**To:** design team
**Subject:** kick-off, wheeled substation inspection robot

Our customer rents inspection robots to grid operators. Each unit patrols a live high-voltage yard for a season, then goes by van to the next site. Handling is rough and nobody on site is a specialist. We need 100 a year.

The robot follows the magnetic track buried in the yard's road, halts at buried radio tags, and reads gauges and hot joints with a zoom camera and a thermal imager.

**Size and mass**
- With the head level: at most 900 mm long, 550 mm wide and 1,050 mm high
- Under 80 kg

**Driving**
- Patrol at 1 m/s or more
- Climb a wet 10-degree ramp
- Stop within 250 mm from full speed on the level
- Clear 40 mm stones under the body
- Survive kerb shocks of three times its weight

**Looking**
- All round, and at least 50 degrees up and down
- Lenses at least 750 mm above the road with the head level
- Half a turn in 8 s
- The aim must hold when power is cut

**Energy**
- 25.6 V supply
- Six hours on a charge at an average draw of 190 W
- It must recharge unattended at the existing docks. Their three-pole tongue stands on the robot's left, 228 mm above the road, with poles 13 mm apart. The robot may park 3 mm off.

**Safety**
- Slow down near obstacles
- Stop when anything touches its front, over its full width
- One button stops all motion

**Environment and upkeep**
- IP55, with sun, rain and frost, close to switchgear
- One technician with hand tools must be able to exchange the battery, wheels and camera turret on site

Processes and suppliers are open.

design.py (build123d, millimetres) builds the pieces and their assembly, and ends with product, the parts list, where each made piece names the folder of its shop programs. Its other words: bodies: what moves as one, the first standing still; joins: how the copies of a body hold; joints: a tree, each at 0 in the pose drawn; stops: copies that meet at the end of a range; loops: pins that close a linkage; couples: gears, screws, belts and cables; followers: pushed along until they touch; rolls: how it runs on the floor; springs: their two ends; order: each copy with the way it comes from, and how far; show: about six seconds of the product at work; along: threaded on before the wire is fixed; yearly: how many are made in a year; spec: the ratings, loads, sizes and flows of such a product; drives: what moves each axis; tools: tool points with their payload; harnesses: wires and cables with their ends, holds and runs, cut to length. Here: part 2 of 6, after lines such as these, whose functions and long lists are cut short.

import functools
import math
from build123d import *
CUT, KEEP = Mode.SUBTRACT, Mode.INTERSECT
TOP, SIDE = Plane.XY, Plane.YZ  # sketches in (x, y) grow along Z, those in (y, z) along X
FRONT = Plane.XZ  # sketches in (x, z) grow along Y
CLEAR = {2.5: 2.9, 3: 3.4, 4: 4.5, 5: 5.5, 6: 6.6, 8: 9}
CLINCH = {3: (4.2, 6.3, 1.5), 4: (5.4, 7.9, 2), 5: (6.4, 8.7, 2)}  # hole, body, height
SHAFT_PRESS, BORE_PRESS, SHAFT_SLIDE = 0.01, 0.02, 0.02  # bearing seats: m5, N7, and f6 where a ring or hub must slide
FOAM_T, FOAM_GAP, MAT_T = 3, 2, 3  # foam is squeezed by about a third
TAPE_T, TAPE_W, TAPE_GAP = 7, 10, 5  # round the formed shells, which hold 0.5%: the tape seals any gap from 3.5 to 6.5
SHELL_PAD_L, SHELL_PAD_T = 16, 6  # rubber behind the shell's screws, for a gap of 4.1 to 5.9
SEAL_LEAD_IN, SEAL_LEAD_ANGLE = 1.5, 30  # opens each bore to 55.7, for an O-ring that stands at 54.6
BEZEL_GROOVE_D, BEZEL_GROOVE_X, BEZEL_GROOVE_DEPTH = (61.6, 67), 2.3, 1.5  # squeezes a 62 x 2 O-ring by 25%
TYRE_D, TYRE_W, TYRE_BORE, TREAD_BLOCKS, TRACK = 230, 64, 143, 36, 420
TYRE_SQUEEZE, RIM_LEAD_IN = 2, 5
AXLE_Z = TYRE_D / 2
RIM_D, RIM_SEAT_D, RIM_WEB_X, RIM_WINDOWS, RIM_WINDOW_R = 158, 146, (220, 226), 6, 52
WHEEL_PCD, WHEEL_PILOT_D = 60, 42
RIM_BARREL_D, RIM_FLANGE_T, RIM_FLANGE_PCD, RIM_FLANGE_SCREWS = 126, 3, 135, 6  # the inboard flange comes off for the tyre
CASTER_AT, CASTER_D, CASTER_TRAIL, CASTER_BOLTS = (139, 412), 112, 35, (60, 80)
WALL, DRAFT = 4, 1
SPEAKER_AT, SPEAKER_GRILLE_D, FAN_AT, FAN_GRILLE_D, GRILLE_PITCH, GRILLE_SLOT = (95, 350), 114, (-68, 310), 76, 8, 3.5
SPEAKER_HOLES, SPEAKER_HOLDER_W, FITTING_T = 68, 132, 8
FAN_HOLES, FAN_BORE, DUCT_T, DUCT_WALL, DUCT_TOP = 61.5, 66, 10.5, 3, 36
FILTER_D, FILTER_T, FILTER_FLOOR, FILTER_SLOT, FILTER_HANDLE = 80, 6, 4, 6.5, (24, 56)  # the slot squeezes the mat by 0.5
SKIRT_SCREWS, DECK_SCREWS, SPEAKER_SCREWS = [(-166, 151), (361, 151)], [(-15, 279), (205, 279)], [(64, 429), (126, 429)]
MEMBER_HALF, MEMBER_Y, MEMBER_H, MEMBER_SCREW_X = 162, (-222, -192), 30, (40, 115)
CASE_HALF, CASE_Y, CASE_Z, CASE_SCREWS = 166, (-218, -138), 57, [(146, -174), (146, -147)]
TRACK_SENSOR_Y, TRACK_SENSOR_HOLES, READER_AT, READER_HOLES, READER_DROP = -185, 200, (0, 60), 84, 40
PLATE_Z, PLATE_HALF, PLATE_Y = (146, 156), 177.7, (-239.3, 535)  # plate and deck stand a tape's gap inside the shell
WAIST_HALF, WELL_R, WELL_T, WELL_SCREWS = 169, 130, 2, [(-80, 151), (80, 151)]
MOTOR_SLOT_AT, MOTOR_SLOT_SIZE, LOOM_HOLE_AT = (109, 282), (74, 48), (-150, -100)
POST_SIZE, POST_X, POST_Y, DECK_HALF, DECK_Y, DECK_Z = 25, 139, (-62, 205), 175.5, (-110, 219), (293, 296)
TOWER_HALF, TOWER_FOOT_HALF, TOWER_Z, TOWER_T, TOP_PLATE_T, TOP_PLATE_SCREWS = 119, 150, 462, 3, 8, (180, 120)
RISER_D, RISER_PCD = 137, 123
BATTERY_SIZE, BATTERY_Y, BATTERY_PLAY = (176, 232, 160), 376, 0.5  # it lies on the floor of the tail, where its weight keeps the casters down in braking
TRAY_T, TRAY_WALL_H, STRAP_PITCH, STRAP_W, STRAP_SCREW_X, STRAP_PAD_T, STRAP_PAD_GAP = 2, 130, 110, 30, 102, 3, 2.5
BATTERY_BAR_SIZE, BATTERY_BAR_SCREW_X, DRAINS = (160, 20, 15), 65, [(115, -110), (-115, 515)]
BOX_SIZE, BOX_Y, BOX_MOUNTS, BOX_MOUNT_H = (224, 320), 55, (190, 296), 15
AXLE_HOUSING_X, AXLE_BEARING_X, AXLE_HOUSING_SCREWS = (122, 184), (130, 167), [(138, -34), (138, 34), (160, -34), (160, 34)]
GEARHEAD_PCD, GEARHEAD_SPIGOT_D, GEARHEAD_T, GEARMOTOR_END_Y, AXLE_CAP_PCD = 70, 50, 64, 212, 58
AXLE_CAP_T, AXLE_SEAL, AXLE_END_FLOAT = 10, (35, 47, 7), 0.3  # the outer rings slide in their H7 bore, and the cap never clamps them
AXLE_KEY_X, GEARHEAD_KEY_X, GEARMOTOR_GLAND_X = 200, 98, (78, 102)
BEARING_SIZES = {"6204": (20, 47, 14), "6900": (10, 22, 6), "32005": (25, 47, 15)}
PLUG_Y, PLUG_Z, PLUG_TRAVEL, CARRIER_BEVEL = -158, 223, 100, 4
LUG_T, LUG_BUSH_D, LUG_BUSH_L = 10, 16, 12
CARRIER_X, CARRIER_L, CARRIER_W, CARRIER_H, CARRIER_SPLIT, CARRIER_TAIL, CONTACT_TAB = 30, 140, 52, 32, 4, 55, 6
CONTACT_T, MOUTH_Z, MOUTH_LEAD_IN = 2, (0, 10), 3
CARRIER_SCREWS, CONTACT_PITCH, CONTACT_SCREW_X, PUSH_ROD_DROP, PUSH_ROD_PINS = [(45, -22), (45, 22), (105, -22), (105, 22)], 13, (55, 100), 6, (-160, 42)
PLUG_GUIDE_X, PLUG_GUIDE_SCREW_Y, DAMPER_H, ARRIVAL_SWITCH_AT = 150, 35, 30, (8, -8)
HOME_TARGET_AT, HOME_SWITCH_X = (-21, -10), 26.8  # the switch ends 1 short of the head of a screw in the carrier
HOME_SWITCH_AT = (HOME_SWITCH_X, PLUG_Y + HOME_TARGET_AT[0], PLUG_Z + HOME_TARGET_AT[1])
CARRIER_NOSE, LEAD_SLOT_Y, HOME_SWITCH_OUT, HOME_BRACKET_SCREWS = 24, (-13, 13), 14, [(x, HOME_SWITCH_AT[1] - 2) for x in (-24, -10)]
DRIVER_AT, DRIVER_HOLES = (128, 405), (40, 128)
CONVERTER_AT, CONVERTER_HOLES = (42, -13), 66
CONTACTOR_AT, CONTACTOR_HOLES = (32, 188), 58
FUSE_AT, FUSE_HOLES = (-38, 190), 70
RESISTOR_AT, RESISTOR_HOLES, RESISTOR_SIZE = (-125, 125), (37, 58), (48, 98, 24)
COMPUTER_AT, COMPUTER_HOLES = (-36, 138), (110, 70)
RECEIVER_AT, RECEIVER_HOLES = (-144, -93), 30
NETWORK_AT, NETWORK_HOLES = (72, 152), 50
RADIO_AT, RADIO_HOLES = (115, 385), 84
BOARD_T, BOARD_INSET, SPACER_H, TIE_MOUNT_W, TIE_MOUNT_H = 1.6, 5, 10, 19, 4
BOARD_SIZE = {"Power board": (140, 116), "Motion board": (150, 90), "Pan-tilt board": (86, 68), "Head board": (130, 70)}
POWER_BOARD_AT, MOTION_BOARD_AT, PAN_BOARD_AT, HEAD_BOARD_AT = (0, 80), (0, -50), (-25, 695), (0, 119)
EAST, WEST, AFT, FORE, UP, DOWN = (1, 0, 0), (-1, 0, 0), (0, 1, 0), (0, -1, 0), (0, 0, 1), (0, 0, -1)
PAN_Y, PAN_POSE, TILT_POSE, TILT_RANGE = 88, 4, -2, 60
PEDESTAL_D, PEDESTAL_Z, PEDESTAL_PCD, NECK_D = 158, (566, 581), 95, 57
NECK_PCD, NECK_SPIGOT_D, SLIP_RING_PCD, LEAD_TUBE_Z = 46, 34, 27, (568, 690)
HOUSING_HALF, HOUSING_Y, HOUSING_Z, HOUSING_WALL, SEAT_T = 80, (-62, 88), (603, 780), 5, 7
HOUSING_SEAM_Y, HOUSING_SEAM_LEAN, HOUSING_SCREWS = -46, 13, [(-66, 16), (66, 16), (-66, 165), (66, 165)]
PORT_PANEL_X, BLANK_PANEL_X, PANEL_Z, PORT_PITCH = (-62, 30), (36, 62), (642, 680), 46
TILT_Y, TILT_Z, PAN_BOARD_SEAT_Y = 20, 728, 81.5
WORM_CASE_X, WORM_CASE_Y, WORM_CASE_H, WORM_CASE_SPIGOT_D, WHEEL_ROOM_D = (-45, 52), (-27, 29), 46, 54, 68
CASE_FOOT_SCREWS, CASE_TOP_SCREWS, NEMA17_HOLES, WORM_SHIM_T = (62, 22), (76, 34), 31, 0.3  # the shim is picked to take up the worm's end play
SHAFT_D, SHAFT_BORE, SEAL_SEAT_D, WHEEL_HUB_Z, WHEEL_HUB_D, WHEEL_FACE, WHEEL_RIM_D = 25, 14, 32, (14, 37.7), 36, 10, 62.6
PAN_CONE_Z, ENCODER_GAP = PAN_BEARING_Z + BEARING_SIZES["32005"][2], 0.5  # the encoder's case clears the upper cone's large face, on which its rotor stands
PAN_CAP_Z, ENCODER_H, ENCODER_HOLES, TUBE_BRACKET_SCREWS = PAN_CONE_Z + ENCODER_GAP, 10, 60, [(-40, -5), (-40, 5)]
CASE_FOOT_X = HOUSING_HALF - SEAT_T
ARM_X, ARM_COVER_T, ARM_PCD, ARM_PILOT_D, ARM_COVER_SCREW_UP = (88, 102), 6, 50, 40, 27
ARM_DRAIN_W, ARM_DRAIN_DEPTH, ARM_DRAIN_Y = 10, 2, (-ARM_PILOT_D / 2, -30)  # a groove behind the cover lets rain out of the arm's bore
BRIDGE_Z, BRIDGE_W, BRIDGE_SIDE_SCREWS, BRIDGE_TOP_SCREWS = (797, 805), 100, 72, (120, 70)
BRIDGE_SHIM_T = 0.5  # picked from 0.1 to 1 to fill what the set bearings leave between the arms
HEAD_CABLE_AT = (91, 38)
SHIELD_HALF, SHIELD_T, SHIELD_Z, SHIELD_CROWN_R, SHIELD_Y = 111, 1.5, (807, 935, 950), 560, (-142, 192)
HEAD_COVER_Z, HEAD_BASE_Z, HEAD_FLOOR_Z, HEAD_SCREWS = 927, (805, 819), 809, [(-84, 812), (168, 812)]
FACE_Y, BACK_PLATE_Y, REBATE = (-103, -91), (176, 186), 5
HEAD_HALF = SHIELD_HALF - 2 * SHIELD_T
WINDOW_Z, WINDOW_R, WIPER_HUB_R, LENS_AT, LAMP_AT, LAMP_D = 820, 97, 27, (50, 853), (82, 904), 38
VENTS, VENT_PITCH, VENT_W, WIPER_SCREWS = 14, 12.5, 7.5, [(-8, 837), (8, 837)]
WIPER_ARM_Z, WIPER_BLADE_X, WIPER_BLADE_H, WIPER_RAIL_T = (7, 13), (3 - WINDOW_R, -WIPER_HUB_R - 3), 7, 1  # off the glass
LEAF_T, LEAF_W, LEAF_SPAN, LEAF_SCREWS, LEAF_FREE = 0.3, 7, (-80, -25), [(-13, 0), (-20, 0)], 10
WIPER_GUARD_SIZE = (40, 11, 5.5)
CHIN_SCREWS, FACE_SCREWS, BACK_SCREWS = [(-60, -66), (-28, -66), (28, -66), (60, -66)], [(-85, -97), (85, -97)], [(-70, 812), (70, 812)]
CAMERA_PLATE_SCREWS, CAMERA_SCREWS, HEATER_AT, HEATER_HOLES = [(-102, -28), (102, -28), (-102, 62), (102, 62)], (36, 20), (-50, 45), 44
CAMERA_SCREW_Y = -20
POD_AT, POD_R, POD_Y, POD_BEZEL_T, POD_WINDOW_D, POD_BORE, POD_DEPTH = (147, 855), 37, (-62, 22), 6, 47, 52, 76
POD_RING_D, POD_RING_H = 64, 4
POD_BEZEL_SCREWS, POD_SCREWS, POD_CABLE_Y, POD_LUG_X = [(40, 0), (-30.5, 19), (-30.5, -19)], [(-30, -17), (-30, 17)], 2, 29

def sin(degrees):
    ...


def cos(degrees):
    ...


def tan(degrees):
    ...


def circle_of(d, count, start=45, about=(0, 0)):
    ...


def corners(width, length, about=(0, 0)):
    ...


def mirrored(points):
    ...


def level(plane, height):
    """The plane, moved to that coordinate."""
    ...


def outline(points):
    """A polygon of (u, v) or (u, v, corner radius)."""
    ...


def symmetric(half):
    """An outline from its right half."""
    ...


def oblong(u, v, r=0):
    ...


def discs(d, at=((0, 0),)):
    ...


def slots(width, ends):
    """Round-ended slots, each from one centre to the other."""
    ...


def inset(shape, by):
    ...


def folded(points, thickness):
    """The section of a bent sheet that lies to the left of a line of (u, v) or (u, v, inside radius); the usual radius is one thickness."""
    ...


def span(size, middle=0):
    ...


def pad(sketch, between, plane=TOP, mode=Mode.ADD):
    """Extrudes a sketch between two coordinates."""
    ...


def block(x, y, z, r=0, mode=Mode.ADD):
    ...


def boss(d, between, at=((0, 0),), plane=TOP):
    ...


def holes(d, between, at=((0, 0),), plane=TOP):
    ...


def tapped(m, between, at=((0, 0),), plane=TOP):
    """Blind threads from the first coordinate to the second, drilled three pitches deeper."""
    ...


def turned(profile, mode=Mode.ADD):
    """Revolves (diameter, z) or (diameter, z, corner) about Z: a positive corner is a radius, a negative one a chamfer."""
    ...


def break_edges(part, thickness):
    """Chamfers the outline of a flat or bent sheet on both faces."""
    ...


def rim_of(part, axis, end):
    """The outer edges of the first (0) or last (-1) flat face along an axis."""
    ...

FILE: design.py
def make_sensor_case(brushed=True):
    top, relief = PLATE_Z[0], 2 * TRAY_T + 0.5
    with BuildPart() as part:
        pad(folded([(28 - CASE_HALF, top), (-CASE_HALF, top), (-CASE_HALF, CASE_Z), (CASE_HALF, CASE_Z), (CASE_HALF, top), (CASE_HALF - 28, top)], TRAY_T),
            (CASE_Y[0] + relief, CASE_Y[1]), FRONT)
        block(span(400), (CASE_Y[0], MEMBER_Y[1] + 8), (top - 8, top), mode=CUT)
        pad(folded([(CASE_Y[0], top - MEMBER_H - 2), (CASE_Y[0], CASE_Z), (CASE_Y[0] + 20, CASE_Z)], TRAY_T), span(2 * (CASE_HALF - relief - 1)), SIDE)
        corner_z = (CASE_Z + relief + 1, top - MEMBER_H - 2)  # front and sides close the corners above the bends
        block(span(2 * (CASE_HALF - TRAY_T - 0.6)), (CASE_Y[0], CASE_Y[0] + TRAY_T), corner_z)
        for side in (-1, 1):
            block((side * CASE_HALF, side * (CASE_HALF - TRAY_T)), (CASE_Y[0], CASE_Y[0] + relief), corner_z)
        holes(CLINCH[5][0], (top - TRAY_T, top), mirrored(CASE_SCREWS))
        holes(CLEAR[4], (CASE_Z, CASE_Z + TRAY_T), mirrored([(TRACK_SENSOR_HOLES / 2, TRACK_SENSOR_Y)]))
        if brushed:
            break_edges(part, TRAY_T)
    return part.part


# ---------------------------------------------------------------- wheel drive; Z runs outward from the robot's middle
RIM_SEAT_X = span(TYRE_W - 2 * TYRE_SQUEEZE, TRACK / 2)


def make_tyre():
    middle, half = TRACK / 2, TYRE_W / 2
    with BuildPart() as part:
        turned([(TYRE_BORE, middle - half), (RIM_D + 1, middle - half), (190, middle - half - 2, 30), (TYRE_D - 3, middle - half + 2, 11), (TYRE_D, middle - 8),
                (TYRE_D, middle + 8),
                (TYRE_D - 3, middle + half - 2, 11), (190, middle + half + 2, 30), (RIM_D + 1, middle + half), (TYRE_BORE, middle + half)])
        for z in (middle - 11, middle + 11):
            turned([(TYRE_D - 8, z - 1.5), (TYRE_D + 2, z - 1.5), (TYRE_D + 2, z + 1.5), (TYRE_D - 8, z + 1.5)], CUT)
        for row, start in (((middle - 40, middle - 11), 0), ((middle - 11, middle + 11), 180 / TREAD_BLOCKS), ((middle + 11, middle + 40), 0)):
            with BuildSketch(mode=Mode.PRIVATE) as grooves:
                with PolarLocations(TYRE_D / 2, TREAD_BLOCKS, start):
                    Rectangle(7 if start else 13, 5)
            pad(grooves.sketch, row, mode=CUT)
    return part.part


def rim_window():
    return outline([(RIM_WINDOW_R - 13, 0, 3.5), (RIM_WINDOW_R + 6, -15, 3.5), (RIM_WINDOW_R + 6, 15, 3.5)])


def make_rim():
    inner, outer = RIM_SEAT_X
    with BuildPart() as part:
        turned([(WHEEL_PILOT_D, RIM_WEB_X[0], -0.5), (RIM_BARREL_D, RIM_WEB_X[0], 3), (RIM_BARREL_D, inner, -0.5), (TYRE_BORE - 0.5, inner), (RIM_SEAT_D, inner + RIM_LEAD_IN),
                (RIM_SEAT_D, outer), (RIM_D, outer), (RIM_D, outer + 5, 2.5), (140, outer + 5, 3), (130, RIM_WEB_X[1], 5), (WHEEL_PILOT_D, RIM_WEB_X[1])])
        holes(CLEAR[6], RIM_WEB_X, circle_of(WHEEL_PCD, 4))
        tapped(4, (inner, inner + 11), circle_of(RIM_FLANGE_PCD, RIM_FLANGE_SCREWS))
        for k in range(RIM_WINDOWS):
            pad(Rot(0, 0, 360 * (k + 0.5) / RIM_WINDOWS) * rim_window(), RIM_WEB_X, mode=CUT)
    return part.part


def make_rim_flange():
    with BuildPart() as part:
        boss(RIM_D, (0, RIM_FLANGE_T))
        holes(RIM_BARREL_D - 4, (0, RIM_FLANGE_T))
        holes(CLEAR[4], (0, RIM_FLANGE_T), circle_of(RIM_FLANGE_PCD, RIM_FLANGE_SCREWS))
    return part.part


def keyway(bore, width, depth, between):
    """A hub's DIN 6885 keyway, toward +X."""
    block((0, bore / 2 + depth), span(width), between, mode=CUT)


def keyseat(shaft_d, width, length, depth, z):
    """A shaft's seat for a DIN 6885 A key, toward +X."""
    pad(slots(width, [[(0, end) for end in span(length - width, z)]]), (shaft_d / 2 - depth, shaft_d), SIDE, CUT)


def make_wheel_hub():
    start, face, neck = AXLE_BEARING_X[1] + 14, RIM_WEB_X[0], AXLE_SEAL[0]
    with BuildPart() as part:
        turned([(20, start, -0.5), (30, start), (neck, start + 4), (neck, start + 17), (40, start + 17, -0.5), (40, face - 11, 2), (76, face - 11, -0.5), (76, face, -0.5),
                (WHEEL_PILOT_D - 0.1, face), (WHEEL_PILOT_D - 0.1, RIM_WEB_X[1], -0.6), (36, RIM_WEB_X[1]), (36, face), (20, face)])
        keyway(20, 6, 2.8, (start, face))
        holes(6, (face - 11, face), circle_of(WHEEL_PCD, 4))
    return part.part


def make_axle():
    inner, outer = AXLE_BEARING_X
    face, seat = RIM_WEB_X[0], 20 + SHAFT_PRESS
    with BuildPart() as part:
        turned([(0, 78), (13.98, 78, -1), (13.98, inner - 2), (seat, inner - 2, -0.8), (seat, inner + 14), (26, inner + 14), (26, outer), (seat, outer), (seat, outer + 14),
                (19.98, outer + 14.5),
                (19.98, face - 3.5, -0.8), (13.6, face - 3.5), (13.6, face - 0.5), (16, face - 0.5), (16, face + 24, -1), (0, face + 24)])  # M16 x 1.5
        keyseat(20, 6, 25, 3.5, AXLE_KEY_X)
        keyseat(14, 5, 32, 3, GEARHEAD_KEY_X)
    return part.part


def make_axle_housing():
    start, end = AXLE_HOUSING_X
    top, seat = PLATE_Z[0] - AXLE_Z, BEARING_SIZES["6204"][1]
    with BuildPart() as part:
        pad(symmetric([(34, -34, 8), (42, 0, 20), (42, top, 2)]), AXLE_HOUSING_X)
        turned([(0, start), (GEARHEAD_SPIGOT_D, start), (GEARHEAD_SPIGOT_D, start + 3.5), (41, start + 3.5), (41, AXLE_BEARING_X[0]), (seat, AXLE_BEARING_X[0]),  # H7, for two 6204
                (seat, end - 0.6), (seat + 1.2, end), (0, end)], CUT)
        tapped(5, (start, start + 13), circle_of(GEARHEAD_PCD, 4))
        tapped(4, (end, end - 12), circle_of(AXLE_CAP_PCD, 4))
        tapped(6, (top, top - 13), [(y, x) for x, y in AXLE_HOUSING_SCREWS], FRONT)
    return part.part


def make_axle_cap():
    start, face, (_, seal_d, seal_w) = AXLE_BEARING_X[1] + 14 + AXLE_END_FLOAT, AXLE_HOUSING_X[1], AXLE_SEAL
    end = face + AXLE_CAP_T
    with BuildPart() as part:
        turned([(40, start), (46.9, start, -0.5), (46.9, face), (68, face), (68, end, -0.8), (seal_d, end, -0.6), (seal_d, end - seal_w), (40, end - seal_w)])  # DIN 3760 seal
        holes(CLEAR[4], (face, end), circle_of(AXLE_CAP_PCD, 4))
    return part.part


def make_gearmotor():
    face = AXLE_HOUSING_X[0]
    middle = face - GEARHEAD_T / 2
    with BuildPart() as part:
        block((-30, 52), span(60), (face - GEARHEAD_T, face), 3)
        boss(GEARHEAD_SPIGOT_D - 0.1, (face, face + 3))
        pad(oblong(span(60), span(60, middle), 8), (52, 148), SIDE)  # motor
        boss(58, (148, 184), [(0, middle)], SIDE)  # brake
        pad(oblong(span(54), span(54, middle), 10), (184, GEARMOTOR_END_Y - 6), SIDE)  # encoder
        boss(13, (GEARMOTOR_END_Y - 6, GEARMOTOR_END_Y), [(0, x) for x in GEARMOTOR_GLAND_X], SIDE)
        block((162, 170), span(4), (middle - 48, middle))  # hand release
        holes(26, (face - GEARHEAD_T, face + 3))
        holes(44, span(20, middle))
        holes(CLEAR[5], (face - GEARHEAD_T, face), circle_of(GEARHEAD_PCD, 4))
    return part.part


def make_gearmotor_output():
    length = (AXLE_HOUSING_X[0] - GEARHEAD_T, AXLE_HOUSING_X[0] + 3)
    with BuildPart() as part:
        boss(25.9, length)
        boss(43, span(19.9, AXLE_HOUSING_X[0] - GEARHEAD_T / 2))
        holes(14, length)
        keyway(14, 5, 2.3, length)
    return part.part


def make_caster_plate():
    with BuildPart() as part:
        block(span(CASTER_BOLTS[0] + 20), span(CASTER_BOLTS[1] + 20), (-4, 0), 8)
        boss(52, (-9, -4))
        boss(20, (-24, -9))
        holes(CLEAR[8], (-4, 0), corners(*CASTER_BOLTS))
    return part.part


def make_caster_fork():
    hub, top = (CASTER_TRAIL, CASTER_D / 2), PLATE_Z[0] - 9
    with BuildPart() as part:
        pad(outline([(-28, top - 6, 10), (-26, 84, 40), (18, 42, 12), (54, 42, 12), (64, 106, 30), (18, top - 6, 10)]), span(58), SIDE)  # clears stones of 40
        fillet(rim_of(part, Axis.X, 0) + rim_of(part, Axis.X, -1), 3)
        boss(54, (top - 12, top))
        pad(outline([(-60, 0), (-60, 96), (-12, 96), (10, 116, 20), (100, 116), (100, 0)]), span(38), SIDE, CUT)
        holes(20.1, (top - 15, top))
        boss(12, span(63), [hub], SIDE)
    return part.part


def make_caster_cap():
    with BuildPart() as part:
        turned([(0, 3), (12, 3), (12, 0), (20, 0), (20, 2), (14, 5, 4), (0, 5)])
    return part.part


def make_caster_wheel():
    with BuildPart() as part:
        turned([(12.1, -18.8), (30, -18.8), (34, -12), (80, -12), (84, -16), (CASTER_D, -16, 11), (CASTER_D, 16, 11), (84, 16), (80, 12), (34, 12), (30, 18.8), (12.1, 18.8)])
    return part.part


# ---------------------------------------------------------------- frame
POSTS = mirrored([(POST_X, y) for y in POST_Y])
FRONT_PAD_Y, REAR_PAD_Y = (span(SHELL_PAD_L, y) for y, _ in SKIRT_SCREWS)
STRAP_Y, BATTERY_BAR_Y = span(STRAP_PITCH, BATTERY_Y), span(BATTERY_SIZE[1] + 2 * BATTERY_PLAY + BATTERY_BAR_SIZE[1], BATTERY_Y)
STRAP_SCREWS, BATTERY_BAR_SCREWS = mirrored([(STRAP_SCREW_X, y) for y in STRAP_Y]), mirrored([(BATTERY_BAR_SCREW_X, y) for y in BATTERY_BAR_Y])
TRAY_HALF, TRAY_END_X, STRAP_H = BATTERY_SIZE[0] / 2 + BATTERY_PLAY, STRAP_SCREW_X + 9, TRAY_T + BATTERY_SIZE[2] + STRAP_PAD_GAP - TRAY_WALL_H
MEMBER_SCREWS = mirrored([(x, sum(MEMBER_Y) / 2) for x in MEMBER_SCREW_X])
CASTER_SCREWS = [p for at in mirrored([CASTER_AT]) for p in corners(*CASTER_BOLTS, at)]
DAMPERS = [(PLUG_GUIDE_X, y) for y in span(2 * PLUG_GUIDE_SCREW_Y, PLUG_Y)]
MOUNTS = corners(*BOX_MOUNTS, (0, BOX_Y))
POWER_UNIT_SCREWS = [*(p for at in mirrored([DRIVER_AT]) for p in corners(*DRIVER_HOLES, at)), *mirrored([(x, CONVERTER_AT[1]) for x in span(CONVERTER_HOLES, CONVERTER_AT[0])]),
                    *((CONTACTOR_AT[0], y) for y in span(CONTACTOR_HOLES, CONTACTOR_AT[1])), *((FUSE_AT[0], y) for y in span(FUSE_HOLES, FUSE_AT[1])),
                    *corners(*RESISTOR_HOLES, RESISTOR_AT)]
TRAY_UNIT_SCREWS = [*corners(*COMPUTER_HOLES, COMPUTER_AT), *((NETWORK_AT[0] + 9, y) for y in span(NETWORK_HOLES - 20, NETWORK_AT[1] + 10))]
RECEIVER_SCREWS = [(x, RECEIVER_AT[1] + 8) for x in span(RECEIVER_HOLES, RECEIVER_AT[0])]
RADIO_SCREWS = [(y, RADIO_AT[1] - 24) for y in span(RADIO_HOLES, RADIO_AT[0])]


def plate_outline(grow=0):
    front, back = PLATE_Y
    return symmetric([(PLATE_HALF + grow, front - grow, 11 + grow), (PLATE_HALF + grow, back + grow, 2 + grow)])


def make_skirt_seal(x, y):
    with BuildPart() as part:
        pad(plate_outline(TAPE_T), PLATE_Z)
        pad(plate_outline(), PLATE_Z, mode=CUT)
        block(x, y, PLATE_Z, mode=KEEP)
    return part.part


def make_shell_pad():
    with BuildPart() as part:
        block(span(SHELL_PAD_L), span(TAPE_W), (0, SHELL_PAD_T))
        holes(5, (0, SHELL_PAD_T))  # hugs its screw
    return part.part


def make_corner_seal():
    """Fills the foot of a wheel arch, between plate, well and shell."""
    well, end = WAIST_HALF + WELL_T - PLATE_HALF, -FRONT_PAD_Y[1] - WELL_R
    with BuildPart() as part:
        pad(outline([(well, -9), (32, -7), (32, 1), (13, 3, 14), (TAPE_T, 17), (TAPE_T, end), (0, end), (0, 0, 1), (well, 0)]), span(TAPE_W))
    return part.part


def make_well_seal():
    seat = [(2 * (WELL_R - (10 + back) * tan(3)), TRACK / 2 - back) for back in (0, 10)]
    with BuildPart() as part:
        turned([*seat, *((d + 2 * TAPE_T, z) for d, z in seat[::-1])])
        split(bisect_by=level(FRONT, PLATE_Z[1] - AXLE_Z), keep=Keep.BOTTOM)
    return part.part


def make_base_plate(brushed=True):
    with BuildPart() as part:
        pad(plate_outline(), PLATE_Z)
        for side in (-1, 1):
            block((side * WAIST_HALF, side * 200), span(2 * WELL_R), PLATE_Z, 2, CUT)
            block(span(MOTOR_SLOT_SIZE[0], side * MOTOR_SLOT_AT[0]), span(MOTOR_SLOT_SIZE[1], MOTOR_SLOT_AT[1]), PLATE_Z, 10, CUT)
        holes(20, PLATE_Z, [LOOM_HOLE_AT])
        holes(CLEAR[8], PLATE_Z, POSTS)
        holes(CLEAR[6], PLATE_Z, mirrored(AXLE_HOUSING_SCREWS) + MEMBER_SCREWS)
        countersunk(6, Plane((PUSH_ROD_PINS[0], PLUG_Y, PLATE_Z[0]), z_dir=DOWN), [(0, 0)], 10)
        holes(CLEAR[5], PLATE_Z, mirrored(CASE_SCREWS))
        holes(8, PLATE_Z, CASTER_SCREWS)
        holes(12, PLATE_Z, DRAINS)  # M12 x 1.5
        holes(6, PLATE_Z, BATTERY_BAR_SCREWS + DAMPERS)
        holes(4, PLATE_Z, POWER_UNIT_SCREWS + HOME_BRACKET_SCREWS + corners(READER_HOLES, READER_HOLES, READER_AT))
        holes(3, PLATE_Z, board_holes("Power board", POWER_BOARD_AT))
        for side in (-1, 1):
            tapped(5, (side * PLATE_HALF, side * (PLATE_HALF - 14)), SKIRT_SCREWS, SIDE)
            tapped(4, (side * WAIST_HALF, side * (WAIST_HALF - 10)), WELL_SCREWS, SIDE)
        if brushed:
            break_edges(part, PLATE_Z[1] - PLATE_Z[0])
    return part.part


def wheel_well_form(depth):
    back, rim = WAIST_HALF + depth, TRACK / 2 + 10
    with BuildPart() as part:
        turned([(0, back), (2 * (WELL_R - depth - (rim - back) * tan(3)), back, 5 - depth), (2 * (WELL_R - depth), rim), (0, rim)])
    return part.part


def make_wheel_well():
    with BuildPart() as part:
        add(wheel_well_form(0))
        add(wheel_well_form(WELL_T), mode=CUT)
        split(bisect_by=TOP.offset(TRACK / 2), keep=Keep.BOTTOM)
        split(bisect_by=level(FRONT, PLATE_Z[0] + 0.6 - AXLE_Z), keep=Keep.BOTTOM)
        holes(CLEAR[4], (WAIST_HALF, WAIST_HALF + WELL_T), [(y, z - AXLE_Z) for y, z in WELL_SCREWS])
    return part.part


def make_cable_membrane():
    with BuildPart() as part:
        block(*(span(size + 20) for size in MOTOR_SLOT_SIZE), (-1, 0), 12)
        for x, d in ((-13, 10), (13, 5.8)):  # the cables pass aslant; the rubber stretches over the encoder's plug, and the motor's housings go on afterwards
            pad(slots(d, [((x, -10), (x, -4))]), (-1, 0), mode=CUT)
    return part.part


def make_deck_post():
    height = DECK_Z[0] - PLATE_Z[1]
    with BuildPart() as part:
        block(span(POST_SIZE), span(POST_SIZE), (0, height))
        tapped(8, (0, 18))
        tapped(8, (height, height - 18))
    return part.part


def make_deck():
    x, (bottom, top) = DECK_HALF, DECK_Z
    with BuildPart() as part:
        pad(folded([(x, top - 34), (x, top), (-x, top), (-x, top - 34)], top - bottom), DECK_Y, FRONT)
        block((TOWER_FOOT_HALF, 200), (-200, FAN_AT[0] + FILTER_D / 2 + DUCT_WALL + 2), (0, top), 4, CUT)  # the fan passes here
        block((-200, -164), span(SPEAKER_HOLDER_W + 8, SPEAKER_AT[0]), (0, top), 4, CUT)  # and the speaker holder here
        holes(CLEAR[8], DECK_Z, POSTS)
        holes(CLINCH[4][0], DECK_Z, MOUNTS)
        holes(CLEAR[4], DECK_Z, RECEIVER_SCREWS)
        holes(CLINCH[5][0], span(400), DECK_SCREWS, SIDE)
        block(span(150), span(230, BOX_Y), DECK_Z, 20, CUT)
    return part.part


def make_tower():
    foot, x = DECK_Z[1], TOWER_HALF
    with BuildPart() as part:
        pad(folded([(-TOWER_FOOT_HALF, foot), (-x, foot), (-x, TOWER_Z - TOWER_T), (x, TOWER_Z - TOWER_T), (x, foot), (TOWER_FOOT_HALF, foot)], TOWER_T), (POST_Y[0] - 14, POST_Y[1] + 14), FRONT)
        pad(outline([(-100, foot + 22), (POST_Y[0] - 14, foot + 22), (PAN_Y - 78, TOWER_Z - 22), (PAN_Y - 78, 500), (-100, 500)]), span(400), SIDE, CUT)
        pad(outline([(250, foot + 22), (POST_Y[1] + 14, foot + 22), (PAN_Y + 78, TOWER_Z - 22), (PAN_Y + 78, 500), (250, 500)]), span(400), SIDE, CUT)
        pad(outline([(-38, foot + 28, 8), (52, foot + 28, 8), (52, TOWER_Z - 34, 8), (34, TOWER_Z - 34, 8)]), span(400), SIDE, CUT)
        holes(CLEAR[8], (foot, foot + TOWER_T), POSTS)
        holes(CLEAR[4], (x, x + TOWER_T), RADIO_SCREWS, SIDE)
        holes(100, (TOWER_Z - TOWER_T, TOWER_Z), [(0, PAN_Y)])
        holes(CLEAR[6], (TOWER_Z - TOWER_T, TOWER_Z), circle_of(RISER_PCD, 4, about=(0, PAN_Y)) + corners(*TOP_PLATE_SCREWS, (0, PAN_Y)))
    return part.part


def make_top_plate():
    with BuildPart() as part:
        block(span(224), span(152), (0, TOP_PLATE_T), 12)
        holes(100, (0, TOP_PLATE_T))
        holes(CLEAR[6], (0, TOP_PLATE_T), circle_of(RISER_PCD, 4))
        holes(6, (0, TOP_PLATE_T), corners(*TOP_PLATE_SCREWS))
    return part.part


def make_battery_tray():
    x, under = TRAY_HALF + TRAY_T, TRAY_WALL_H - TRAY_T
    length, width, _ = BATTERY_BAR_SIZE
    with BuildPart() as part:
        pad(folded([(-TRAY_END_X, under), (-x, under), (-x, 0), (x, 0), (x, under), (TRAY_END_X, under)], TRAY_T), span(STRAP_PITCH + STRAP_W, BATTERY_Y), FRONT)
        block(span(length), (BATTERY_BAR_Y[0] - width / 2, BATTERY_BAR_Y[1] + width / 2), (0, TRAY_T), 2)
        holes(CLEAR[6], (0, TRAY_T), BATTERY_BAR_SCREWS)
        holes(CLINCH[5][0], (under, TRAY_WALL_H), STRAP_SCREWS)
    return part.part


def make_battery_strap():
    with BuildPart() as part:
        pad(folded([(-TRAY_END_X, 0), (-TRAY_HALF, 0), (-TRAY_HALF, STRAP_H), (TRAY_HALF, STRAP_H), (TRAY_HALF, 0), (TRAY_END_X, 0)], TRAY_T), span(STRAP_W), FRONT)
        holes(CLEAR[5], (0, TRAY_T), mirrored([(STRAP_SCREW_X, 0)]))
    return part.part


def make_strap_pad():
    with BuildPart() as part:
        block(span(150), span(25), (STRAP_H - STRAP_PAD_T, STRAP_H))
    return part.part


def make_battery_bar():
    length, width, thickness = BATTERY_BAR_SIZE
    with BuildPart() as part:
        block(span(length), span(width), (0, thickness))
        holes(CLEAR[6], (0, thickness), mirrored([(BATTERY_BAR_SCREW_X, 0)]))
    return part.part


def make_electronics_tray():
    x = BOX_SIZE[0] / 2
    with BuildPart() as part:
        pad(folded([(-x, 26), (-x, 0), (x, 0), (x, 26)], TRAY_T), span(BOX_SIZE[1], BOX_Y), FRONT)
        holes(CLEAR[4], (0, TRAY_T), MOUNTS + TRAY_UNIT_SCREWS)
        holes(CLEAR[3], (0, TRAY_T), board_holes("Motion board", MOTION_BOARD_AT))
    return part.part


def bare_board(name):
    with BuildPart() as part:
        block(*(span(size) for size in BOARD_SIZE[name]), (0, BOARD_T))
        holes(3.2, (0, BOARD_T), board_holes(name))
    return part.part


def make_power_board():
    return bare_board("Power board")


def make_motion_board():
    return bare_board("Motion board")


def make_pan_tilt_board():
    return bare_board("Pan-tilt board")


def make_head_board():
    return bare_board("Head board")


# ---------------------------------------------------------------- charging plug
CONTACT_Y = (-CONTACT_PITCH, 0, CONTACT_PITCH)


def contact_mouth():
    """Takes the dock's tongue, and leads it in from 3 off centre each way."""
    nose, (floor, roof), side = CARRIER_L, MOUTH_Z, 21
    cheek = [(nose - 20, side, 4), (nose - 13, side), (nose - 7, side + MOUTH_LEAD_IN, 4), (nose + 10, side + MOUTH_LEAD_IN)]
    pad(outline(cheek + [(p[0], -p[1], *p[2:]) for p in cheek[::-1]]), MOUTH_Z, mode=CUT)


def nose_bevel(z):
    """Where the bevel of the mouth's floor or roof meets the split between body and lid, and where it meets the nose."""
    edge = z + math.copysign(MOUTH_LEAD_IN, z - CARRIER_SPLIT)
    return [(CARRIER_L - abs(edge - CARRIER_SPLIT), CARRIER_SPLIT), (CARRIER_L, edge), (CARRIER_L, CARRIER_SPLIT)]


def make_carrier_body():
    bottom = -CARRIER_H / 2
    switches = mirrored([ARRIVAL_SWITCH_AT])
    with BuildPart() as part:
        block((0, CARRIER_L), span(CARRIER_W), (bottom, CARRIER_SPLIT), 3)
        for y in span(CARRIER_W):  # bevels, for the slanted side of the flap's frame
            pad(outline([(y, bottom + CARRIER_BEVEL), *((v, bottom) for v in span(2 * CARRIER_BEVEL, y))]), (0, CARRIER_L), SIDE, CUT)
        block((30, CARRIER_L - CARRIER_NOSE), span(37), (bottom, CARRIER_SPLIT), 3.5, CUT)
        contact_mouth()
        pad(outline(nose_bevel(MOUTH_Z[0])), span(CARRIER_W), FRONT, CUT)
        holes(14, (0, 22), [(0, -PUSH_ROD_DROP)], SIDE)
        pad(slots(7.5, [((-5, y), (36, y)) for y in LEAD_SLOT_Y]), (bottom, 3 - PUSH_ROD_DROP), mode=CUT)  # their leads lie here
        holes(8, (CARRIER_L - 30, CARRIER_L), switches, SIDE)  # M8 x 1
        holes(5, (bottom, CARRIER_SPLIT), [(PUSH_ROD_PINS[1] - CARRIER_X, 0)])
        tapped(3, (CARRIER_SPLIT, CARRIER_SPLIT - 12), CARRIER_SCREWS)
        tapped(4, (0, 10), [HOME_TARGET_AT], SIDE)
    return part.part


def make_carrier_lid():
    top, y = CARRIER_H / 2, CARRIER_W / 2
    with BuildPart() as part:
        pad(outline([(0, -y, 3), (CARRIER_L, -y, 3), (CARRIER_L, y, 3), (-CARRIER_TAIL, y, 3), (-CARRIER_TAIL, y - 8, 3), (0, y - 8, 6)]), (CARRIER_SPLIT, top))  # the loom is tied to its tail
        fillet(rim_of(part, Axis.Z, -1), 2)
        for middle in CONTACT_Y:
            block((-10, CARRIER_L), span(8.3, middle), (CARRIER_SPLIT, CARRIER_SPLIT + CONTACT_T), mode=CUT)
        contact_mouth()
        pad(outline(nose_bevel(MOUTH_Z[1])), span(CARRIER_W), FRONT, CUT)
        tapped(3, (CARRIER_SPLIT + CONTACT_T, top - 3.2), [(x, y) for x in CONTACT_SCREW_X for y in CONTACT_Y])  # blind: the live screws stay inside the acetal
        countersunk(3, TOP.offset(top), CARRIER_SCREWS, top - CARRIER_SPLIT)
    return part.part


def make_contact():
    with BuildPart() as part:
        pad(outline([(-CONTACT_TAB, -4, 1), (CARRIER_L - 5, -4, 3), (CARRIER_L - 5, 4, 3), (-CONTACT_TAB, 4, 1)]), (0, CONTACT_T))
        holes(CLEAR[3], (0, CONTACT_T), [(x, 0) for x in CONTACT_SCREW_X])
    return part.part


def make_plug_guide():
    height = PLUG_Z - PLATE_Z[1] - DAMPER_H
    with BuildPart() as part:
        block(span(30), span(2 * PLUG_GUIDE_SCREW_Y + 18), (-height, 0), 3)
        block(span(40), span(CARRIER_W + 0.4), (-CARRIER_H / 2 - 0.15, 0), mode=CUT)
        holes(CLEAR[6], (-height, 0), [(0, y) for y in span(2 * PLUG_GUIDE_SCREW_Y)])
    return part.part


def make_push_rod_support():
    height = PLUG_Z - PUSH_ROD_DROP - LUG_BUSH_L / 2 - PLATE_Z[1]
    with BuildPart() as part:
        turned([(0, 0), (24, 0, -0.5), (24, 20), (18, 30), (18, height, -0.5), (0, height)])
        tapped(6, (0, 15))
        tapped(6, (height, height - 15))
    return part.part

def make_home_bracket():
    x, y, z = HOME_SWITCH_AT
    with BuildPart() as part:
        pad(folded([(x - 60, PLATE_Z[1]), (x - HOME_SWITCH_OUT, PLATE_Z[1]), (x - HOME_SWITCH_OUT, z + 10)], 3), (y - 12, y + 8), FRONT)
        holes(8, (x - 20, x), [(y, z)], SIDE)  # M8 x 1
        holes(CLEAR[4], (PLATE_Z[1], PLATE_Z[1] + 3), HOME_BRACKET_SCREWS)
    return part.part


def make_push_rod_case():
    lug = PUSH_ROD_PINS[0]
    with BuildPart() as part:
        pad(slots(36, [((0, 0), (34, 0))]), (lug + 12, lug + 42), SIDE)
        boss(26, (lug + 42, 0), plane=SIDE)
        boss(32, (lug + 42, lug + 110), [(34, 0)], SIDE)
        pad(slots(LUG_BUSH_D + 7, [((lug, 0), (lug + 14, 0))]), span(LUG_T))
        holes(LUG_BUSH_D, span(LUG_T), [(lug, 0)])
        holes(14.1, (lug + 50, 0), plane=SIDE)
    return part.part


def make_lug_bush():
    """The screw clamps only its inner sleeve, and the rubber between the sleeves lets the push rod swing."""
    with BuildPart() as part:
        boss(LUG_BUSH_D + 0.04, span(LUG_T))
        boss(10, span(LUG_BUSH_L))
        holes(6.1, span(LUG_BUSH_L))
    return part.part


def make_push_rod():
    with BuildPart() as part:
        boss(13.95, (PUSH_ROD_PINS[0] + 50, PUSH_ROD_PINS[1] + 9), plane=SIDE)
        holes(5, span(20), [(PUSH_ROD_PINS[1], 0)])
    return part.part


# ---------------------------------------------------------------- pedestal and pan housing
RISER_Z = (TOWER_Z + TOP_PLATE_T, PEDESTAL_Z[0])
SEAM = Plane((0, HOUSING_SEAM_Y, HOUSING_Z[0]), x_dir=(1, 0, 0), z_dir=(0, -cos(HOUSING_SEAM_LEAN), sin(HOUSING_SEAM_LEAN)))


def board_holes(name, about=(0, 0)):
    return corners(*(size - 2 * BOARD_INSET for size in BOARD_SIZE[name]), about)


PAN_BOARD_SCREWS = [Plane((x, HOUSING_Y[1] - abs(x) * tan(DRAFT), z), z_dir=AFT).location for x, z in board_holes("Pan-tilt board", PAN_BOARD_AT)]


def make_riser():
    height = RISER_Z[1] - RISER_Z[0]
    with BuildPart() as part:
        turned([(110, 0, -0.5), (RISER_D, 0, -0.5), (RISER_D, height, -1), (64, height, -0.5), (64, height - 16), (110, height - 16, 2)])
        tapped(6, (0, 16), circle_of(RISER_PCD, 4))
        holes(8, (height - 16, height), circle_of(PEDESTAL_PCD, 4))
    return part.part


def make_pedestal():
    height = PEDESTAL_Z[1] - PEDESTAL_Z[0]
    with BuildPart() as part:
        turned([(NECK_SPIGOT_D, 0), (PEDESTAL_D, 0, 2), (PEDESTAL_D, height, 6), (NECK_SPIGOT_D, height, -0.6)])
        holes(CLEAR[8], (0, height), circle_of(PEDESTAL_PCD, 4))
        holes(CLEAR[5], (0, height), circle_of(NECK_PCD, 4))
    return part.part


@functools.cache
def housing_form(depth):
    """Housing and cover as one solid, `depth` under the outer face, drafted both ways from the parting at X = 0."""
    (front, back), (bottom, top) = HOUSING_Y, HOUSING_Z
    side_view = outline([(front, bottom + 0.5, 15), (front, 705, 70), (-22, top, 45), (back, top, 52), (back, bottom + 0.5, 15)])
    with BuildPart() as part:
        extrude(SIDE * inset(side_view, depth), HOUSING_HALF - 1 - depth, taper=DRAFT)
        fillet(rim_of(part, Axis.X, -1), 11 - depth)
        mirror(about=SIDE)
    return part.part


def housing_outside(stock=0):
    with BuildPart() as part:
        add(housing_form(0))
        boss(78, span(2 * (HOUSING_HALF + stock)), [(TILT_Y, TILT_Z)], SIDE)
        turned([(0, HOUSING_Z[0] - 1.3 * stock), (78, HOUSING_Z[0] - 0.6 * stock), (78, HOUSING_Z[0] + 4), (0, HOUSING_Z[0] + 4)])
    return part.part


def cover_bosses(width):
    """Bosses that run from the cover's screws out into the corners."""
    return slots(width, [((x, up), (x * 1.2, up + math.copysign(8, up - 90))) for x, up in HOUSING_SCREWS])


def housing_room(stock=0):
    """The hollow, less the seats of the worm cases and the bosses of the cover's screws."""
    with BuildPart() as part:
        add(housing_form(HOUSING_WALL))
        for side in (-1, 1):
            block((side * (CASE_FOOT_X - stock), side * HOUSING_HALF), (TILT_Y - 60, TILT_Y + 38), span(34, TILT_Z), mode=CUT)
        block(span(34), span(76), (HOUSING_Z[0], HOUSING_Z[0] + SEAT_T + stock), mode=CUT)
        holes(10, (PAN_BOARD_SEAT_Y, HOUSING_Y[1]), board_holes("Pan-tilt board", PAN_BOARD_AT), FRONT)
        pad(cover_bosses(11), (-14, 6), SEAM, CUT)
    return part.part


def countersunk(m, plane, at, depth):
    """Holes for ISO 10642 screws, down from a plane."""
    with BuildPart() as tool:
        turned([(0, 0), (2.24 * m + 0.2, 0), (CLEAR[m], (CLEAR[m] - 2.24 * m - 0.2) / 2), (CLEAR[m], -depth), (0, -depth)])
    add([plane * Pos(*p) * tool.part for p in at], mode=CUT)


@functools.cache
def make_pan_housing():
    with BuildPart() as part:
        add(housing_outside())
        add(housing_room(), mode=CUT)
        split(bisect_by=SEAM, keep=Keep.BOTTOM)
        holes(WORM_CASE_SPIGOT_D, span(2 * HOUSING_HALF), [(TILT_Y, TILT_Z)], SIDE)
        holes(WORM_CASE_SPIGOT_D, (HOUSING_Z[0], HOUSING_Z[0] + SEAT_T))
        for origin, way in (((HOUSING_HALF, TILT_Y, TILT_Z), (1, 0, 0)), ((-HOUSING_HALF, TILT_Y, TILT_Z), (-1, 0, 0)), ((0, 0, HOUSING_Z[0]), (0, 0, -1))):
            cheek = Plane(origin, x_dir=(0, 1, 0), z_dir=way)
            countersunk(4, cheek, corners(*CASE_FOOT_SCREWS), SEAT_T)
            with Locations(cheek.offset(SEAL_LEAD_IN / 2 - SEAT_T)):  # leads the O-ring in from inside
                Cone(WORM_CASE_SPIGOT_D / 2 + SEAL_LEAD_IN * tan(SEAL_LEAD_ANGLE), WORM_CASE_SPIGOT_D / 2, SEAL_LEAD_IN, mode=CUT)
        tapped(4, (0, -9), HOUSING_SCREWS, SEAM)
        for place in PAN_BOARD_SCREWS:
            countersunk(3, Plane(place * Pos(0, 0, 0.1)), [(0, 0)], 8)
    return part.part


def make_pan_gasket():
    rim = max(make_pan_housing().faces().filter_by(SEAM), key=lambda f: f.area)
    with BuildPart() as part:
        extrude(SEAM.to_local_coords(rim), FOAM_T, dir=(0, 0, 1))
        holes(7, (0, FOAM_T), HOUSING_SCREWS)
    return part.part


def make_pan_cover():
    front = HOUSING_Y[0]
    with BuildPart() as room:
        add(housing_form(3))
        pad(cover_bosses(14), (0, 60), SEAM, CUT)
    with BuildPart() as part:
        add(housing_form(0))
        add(room.part, mode=CUT)
        split(bisect_by=SEAM.offset(FOAM_GAP))
        boss(7, (0, FOAM_GAP), HOUSING_SCREWS, SEAM)  # they set the gasket's squeeze
        pad(oblong(PORT_PANEL_X, PANEL_Z, 3), (front - 2.5, front + 2), FRONT)  # panel with two blanked ports, and a plain one beside it
        pad(oblong(BLANK_PANEL_X, PANEL_Z, 3), (front - 0.8, front + 2), FRONT)
        ports = [(x, sum(PANEL_Z) / 2) for x in span(PORT_PITCH, sum(PORT_PANEL_X) / 2)]
        boss(22, (front - 5.5, front), ports, FRONT)
        holes(15, (front - 5.5, front - 4), ports, FRONT)
        holes(CLEAR[4], (0, 10), HOUSING_SCREWS, SEAM)
        pad(cover_bosses(10), (9, 60), SEAM, CUT)  # the screws' pockets open to the corners
    return part.part


# ---------------------------------------------------------------- arms; X along the head, Y up from the tilt axis, Z outward
ARM_T, ARM_TOP = ARM_X[1] - ARM_X[0], BRIDGE_Z[1] - TILT_Z
BRIDGE_SCREW_Z = sum(BRIDGE_Z) / 2


def arm_channel():
    """Two ways for the head's wires, so that one arm serves both sides."""
    x = HEAD_CABLE_AT[1] - TILT_Y
    return symmetric([(0, 17), (x - 7, 41, 10), (x - 7, ARM_TOP + 8), (x + 7, ARM_TOP + 8), (x + 7, 44, 10), (7, 8)])


def make_side_arm():
    with BuildPart() as part:
        pad(symmetric([(29, -116, 26), (29, -35, 150), (BRIDGE_W / 2, ARM_TOP - 12, 20), (BRIDGE_W / 2, ARM_TOP)]), (0, ARM_T))
        fillet([e for e in rim_of(part, Axis.Z, -1) if e.center().Y < ARM_TOP - 1], 3)
        holes(ARM_PILOT_D, (0, ARM_T))
        pad(arm_channel(), (3, ARM_T), mode=CUT)
        holes(CLEAR[4], (0, ARM_T), circle_of(ARM_PCD, 4) + mirrored([(BRIDGE_SIDE_SCREWS / 2, BRIDGE_SCREW_Z - TILT_Z)]))
        holes(7.5, (ARM_T - 5, ARM_T), circle_of(ARM_PCD, 4))
        holes(4, (0, ARM_T), [(0, ARM_COVER_SCREW_UP)])
    return part.part


def arm_cover_outline():
    return symmetric([(22, -28, 6), (46, ARM_TOP - 9, 6)])


def make_arm_cover():
    with BuildPart() as part:
        pad(arm_cover_outline(), (0, ARM_COVER_T))
        fillet(rim_of(part, Axis.Z, -1), 3)
        holes(CLEAR[4], (0, ARM_COVER_T), [(0, ARM_COVER_SCREW_UP)])
        pad(slots(ARM_DRAIN_W, [[(0, y) for y in ARM_DRAIN_Y]]), (0, ARM_DRAIN_DEPTH), mode=CUT)
    return part.part


def make_bridge():
    thickness, half = BRIDGE_Z[1] - BRIDGE_Z[0], ARM_X[0] - BRIDGE_SHIM_T
    with BuildPart() as part:
        block(span(2 * half), span(BRIDGE_W), (0, thickness))
        block(span(90), span(56), (0, thickness), 12, CUT)
        holes(5, (0, thickness), corners(*BRIDGE_TOP_SCREWS))
        for side in (-1, 1):
            tapped(4, (side * half, side * (half - 13)), mirrored([(BRIDGE_SIDE_SCREWS / 2, thickness / 2)]), SIDE)
    return part.part


def make_bridge_shim():
    with BuildPart() as part:
        block(span(BRIDGE_W), span(BRIDGE_Z[1] - BRIDGE_Z[0]), (0, BRIDGE_SHIM_T), 0.5)
        holes(CLEAR[4], (0, BRIDGE_SHIM_T), mirrored([(BRIDGE_SIDE_SCREWS / 2, 0)]))
    return part.part


# ---------------------------------------------------------------- head
def shield_line():
    """The sun shield's inner face, seen from the front."""
    foot, eave, ridge = SHIELD_Z
    x = SHIELD_HALF - SHIELD_T
    return [(-x, foot), (-x, eave - SHIELD_T, 16), (0, ridge, SHIELD_CROWN_R), (x, eave - SHIELD_T, 16), (x, foot)]


def cover_line(depth=0):
    x, z = HEAD_HALF - depth, HEAD_COVER_Z - SHIELD_T - depth
    return [(-x, SHIELD_Z[0]), (-x, z, 5 - depth), (x, z, 5 - depth), (x, SHIELD_Z[0])]


def hood_holes():
    holes(CLEAR[4], span(300), HEAD_SCREWS + [(y, POD_AT[1] + up) for y, up in POD_SCREWS], SIDE)
    holes(14, span(300), [(POD_CABLE_Y, POD_AT[1])], SIDE)


def make_sun_shield(brushed=True):
    front, back = SHIELD_Y
    with BuildPart() as part:
        pad(folded(shield_line(), SHIELD_T), (front + 12, back), FRONT)
        with BuildPart() as visor:
            pad(folded(shield_line(), SHIELD_T), (front - 5, front + 12), FRONT)
            pad(symmetric([(0, front - 9, 260), (88, front + 12), (88, front + 20)]), (SHIELD_Z[1] - 10, SHIELD_Z[2]), mode=KEEP)
        pad(outline([(front, 895), (front + 12, 895), (FACE_Y[0], SHIELD_Z[0]), (front, SHIELD_Z[0])]), span(300), SIDE, CUT)
        fillet(part.edges().filter_by(Axis.X).group_by(Axis.Z)[0], 5)
        hood_holes()
        if brushed:
            break_edges(part, SHIELD_T)
    return part.part


def make_head_cover():
    with BuildPart() as part:
        pad(folded(cover_line(), SHIELD_T), (FACE_Y[1] - REBATE + 0.3, BACK_PLATE_Y[0] + REBATE - 0.3), FRONT)
        hood_holes()
    return part.part


def make_head_seal():
    with BuildPart() as part:
        pad(folded(cover_line(FOAM_GAP), FOAM_T), span(REBATE), FRONT)
    return part.part


def base_seal_outline():
    x, front, back = HEAD_HALF - FOAM_GAP, FACE_Y[1] - 1, BACK_PLATE_Y[0] - FOAM_GAP
    return symmetric([(x, back, 1), (x, front), (x + FOAM_T, front), (x + FOAM_T, back + FOAM_T)])


def make_head_base_seal():
    with BuildPart() as part:
        pad(base_seal_outline(), (0, FOAM_T))
    return part.part


def end_plate_outlines():
    """An end plate fills the sun shield, and its step fills the seal inside the cover."""
    foot = HEAD_BASE_Z[0]
    shield = [(p[0], foot - 0.3) if len(p) == 2 else p for p in shield_line()]
    return inset(outline(shield), 0.3), outline([(p[0], foot) if len(p) == 2 else p for p in cover_line(FOAM_GAP)])


def end_plate(outside, inside):
    whole, step = end_plate_outlines()
    shoulder = inside + math.copysign(REBATE, outside - inside)
    pad(whole, (outside, shoulder), FRONT)
    pad(step, (shoulder, inside), FRONT)
    vents = [VENT_PITCH * (k - (VENTS - 1) / 2) for k in range(VENTS)]
    pad(slots(VENT_W, [((x, round(SHIELD_Z[1] + 2 - x * x / (2 * SHIELD_CROWN_R), 1)), (x, SHIELD_Z[2])) for x in vents]), (outside, shoulder), FRONT, CUT)


def window_outline(play=0):
    with BuildSketch() as sketch:
        with Locations((0, WINDOW_Z)):
            Circle(WINDOW_R - play)
            Circle(WIPER_HUB_R + play, mode=CUT)
        add(oblong(span(300), (0, WINDOW_Z - 1 + play)), mode=CUT)
        fillet(sketch.vertices().group_by(Axis.Y)[0], 3.5 - play)
    return sketch.sketch


def make_face_plate():
    front, back = FACE_Y
    with BuildPart() as part:
        end_plate(front, back)
        pad(window_outline(), (front, front + 4.5), FRONT, CUT)
        holes(54, FACE_Y, mirrored([LENS_AT]), FRONT)
        holes(LAMP_D + 0.2, (front, front + 3), mirrored([LAMP_AT]), FRONT)
        holes(30.2, FACE_Y, mirrored([LAMP_AT]), FRONT)
        holes(6.2, FACE_Y, [(0, WINDOW_Z)], FRONT)
        holes(8.5, (back - 2, back), [(0, WINDOW_Z)], FRONT)  # squeezes the wiper shaft's 6 x 1.5 O-ring by 17%
        tapped(3, (back, back - 7), WIPER_SCREWS, FRONT)
        tapped(4, (HEAD_BASE_Z[0], HEAD_BASE_Z[0] + 9), FACE_SCREWS)
    return part.part


def make_back_plate():
    with BuildPart() as part:
        end_plate(*BACK_PLATE_Y[::-1])
        holes(CLEAR[4], BACK_PLATE_Y, BACK_SCREWS, FRONT)
    return part.part


def make_window_panel():
    with BuildPart() as part:
        pad(window_outline(0.3), (0, 1.5), FRONT)
        holes(52, (0, 1.5), mirrored([LENS_AT]), FRONT)
    return part.part


def make_window():
    with BuildPart() as part:
        pad(window_outline(1), (0, 3), FRONT)
    return part.part


def make_chin():
    width, depth, height = WIPER_GUARD_SIZE
    with BuildPart() as part:
        pad(symmetric([(0, FACE_Y[0] - 18, 500), (HEAD_HALF - 2, FACE_Y[0] - 4, 10), (HEAD_HALF - 2, -48, 10)]), BRIDGE_Z)
        fillet(rim_of(part, Axis.Z, 0), 5)
        block(span(width), (FACE_Y[0] - 1 - depth, FACE_Y[0] - 1), (BRIDGE_Z[1], BRIDGE_Z[1] + height), 2)  # guards the wiper's hub
        holes(CLEAR[4], BRIDGE_Z, CHIN_SCREWS + FACE_SCREWS)
        holes(8.5, (BRIDGE_Z[0], BRIDGE_Z[0] + 3), CHIN_SCREWS + FACE_SCREWS)
    return part.part


def make_head_base():
    bottom, top = HEAD_BASE_Z
    with BuildPart() as part:
        block(span(2 * HEAD_HALF), (FACE_Y[1], BACK_PLATE_Y[0]), HEAD_BASE_Z)
        pad(symmetric([(14, -110), (14, -54, 5), (97, -54, 8), (97, 150, 8), (80, 162, 8)]), (HEAD_FLOOR_Z, top), mode=CUT)
        pad(base_seal_outline(), (top - FOAM_T, top), mode=CUT)
        posts = board_holes("Head board", HEAD_BOARD_AT)
        boss(7, (HEAD_FLOOR_Z, top), posts)
        tapped(3, (top, top - 8), posts + CAMERA_PLATE_SCREWS)
        holes(CLEAR[5], HEAD_BASE_Z, corners(*BRIDGE_TOP_SCREWS, (0, TILT_Y)))
        holes(11, HEAD_BASE_Z, [HEAD_CABLE_AT])
        tapped(4, (bottom, bottom + 9), CHIN_SCREWS)
        tapped(4, (BACK_PLATE_Y[0], BACK_PLATE_Y[0] - 8), BACK_SCREWS, FRONT)
        for side in (-1, 1):
            tapped(4, (side * HEAD_HALF, side * (HEAD_HALF - 9)), HEAD_SCREWS, SIDE)
    return part.part


def camera_screws():
    return [p for side in (-1, 1) for p in corners(*CAMERA_SCREWS, (side * LENS_AT[0], CAMERA_SCREW_Y))]


def heater_screws():
    return [(x, HEATER_AT[1]) for x in span(HEATER_HOLES, HEATER_AT[0])]


def make_camera_plate():
    with BuildPart() as part:
        block(span(2 * HEAD_HALF - 3), (-38, 70), (0, 3), 4)
        block(span(28), (-50, 0), (0, 3), 5, CUT)
        block((HEAD_CABLE_AT[0] - 14, 130), span(32, HEAD_CABLE_AT[1]), (0, 3), 5, CUT)
        holes(CLEAR[3], (0, 3), CAMERA_PLATE_SCREWS + camera_screws())
        holes(3, (0, 3), heater_screws())
    return part.part


def pod_outline():
    """A drop that points outward (+X) and runs on into the sun shield."""
    return outline([(POD_R / cos(45), 0, 13), (8, 44.5, POD_R), (-87, 0, 13), (8, -44.5, POD_R)])


def pod_blank(length, edge_r):
    with BuildPart() as part:
        pad(pod_outline(), length)
        fillet(rim_of(part, Axis.Z, -1 if length[1] > 0 else 0), edge_r)
        split(bisect_by=SIDE.offset(SHIELD_HALF - POD_AT[0]))
    return part.part


def make_pod():
    length, root = POD_Y[1] - POD_Y[0], SHIELD_HALF - POD_AT[0]
    with BuildPart() as part:
        add(pod_blank((-length, 0), 12))
        holes(56, (0, -3))
        pad(slots(6.2, [((0, 0), (POD_LUG_X, 0))]), (0, -3), mode=CUT)
        holes(POD_BORE, (0, -POD_DEPTH))
        tapped(3, (0, -8), POD_BEZEL_SCREWS)
        tapped(4, (root, root + 9), [(up, POD_Y[0] - y) for y, up in POD_SCREWS], SIDE)
        holes(14, (root, 0), [(0, POD_Y[0] - POD_CABLE_Y)], SIDE)
    return part.part


def make_pod_bezel():
    with BuildPart() as part:
        add(pod_blank((0, POD_BEZEL_T), 2))
        boss(POD_RING_D, (POD_BEZEL_T, POD_BEZEL_T + POD_RING_H))
        holes(POD_WINDOW_D, (0, POD_BEZEL_T + POD_RING_H))
        holes(53, (0, 3.5))
        inner, outer = (discs(d, [(BEZEL_GROOVE_X, 0)]) for d in BEZEL_GROOVE_D)
        pad(outer - inner, (0, BEZEL_GROOVE_DEPTH), mode=CUT)
        holes(CLEAR[3], (0, POD_BEZEL_T), POD_BEZEL_SCREWS)
    return part.part


def make_wiper_arm():
    with BuildPart() as part:
        pad(outline([(8, -8, 7), (8, 8, 7), (-8, 8, 8), (-24, 4, 2), (-24, -4, 2), (-8, -8, 8)]), WIPER_ARM_Z)
        holes(6, WIPER_ARM_Z)
        holes(3, WIPER_ARM_Z, LEAF_SCREWS)
        holes(3, (0, 8), [(0, sum(WIPER_ARM_Z) / 2)], SIDE)
    return part.part


def make_wiper_spring():
    """Free, its root is bent LEAF_FREE degrees further. It presses with 1 N, a third of its span inboard of the foot: on the blade's middle."""
    (foot, root), low, high = LEAF_SPAN, WIPER_BLADE_H + WIPER_RAIL_T, WIPER_ARM_Z[1]
    with BuildPart() as part:
        pad(folded([(foot - 8, low), (foot, low, 2), (root, high, 2), (LEAF_SCREWS[0][0] + 4, high)], LEAF_T), span(LEAF_W), FRONT)
        holes(CLEAR[3], (high, high + 1), LEAF_SCREWS)
    return part.part


def make_wiper_rail():
    with BuildPart() as part:
        block(WIPER_BLADE_X, span(8), (0, WIPER_RAIL_T), 1)
    return part.part


def make_wiper_blade():
    with BuildPart() as part:
        pad(symmetric([(0.3, -0.4), (0.5, 3), (4, 3), (4, WIPER_BLADE_H)]), WIPER_BLADE_X, SIDE)  # the lip leans on the glass
    return part.part


# ---------------------------------------------------------------- worm sets and their shafts
TILT_SPAN = 2 * CASE_FOOT_X  # from the tilt case's foot to the far wall
WHEEL_KEY_Z, HUB_KEY_Z = sum(WHEEL_HUB_Z) / 2, TILT_SPAN + 7.5
STEPPER_SCREWS = corners(NEMA17_HOLES, NEMA17_HOLES)
PAN_THREAD_Z, TILT_THREAD_Z, SHAFT_THREAD_L, KEYWAY_Z = PAN_CONE_Z + ENCODER_H, TILT_SPAN + 17, 8, WHEEL_HUB_Z[0] + 2
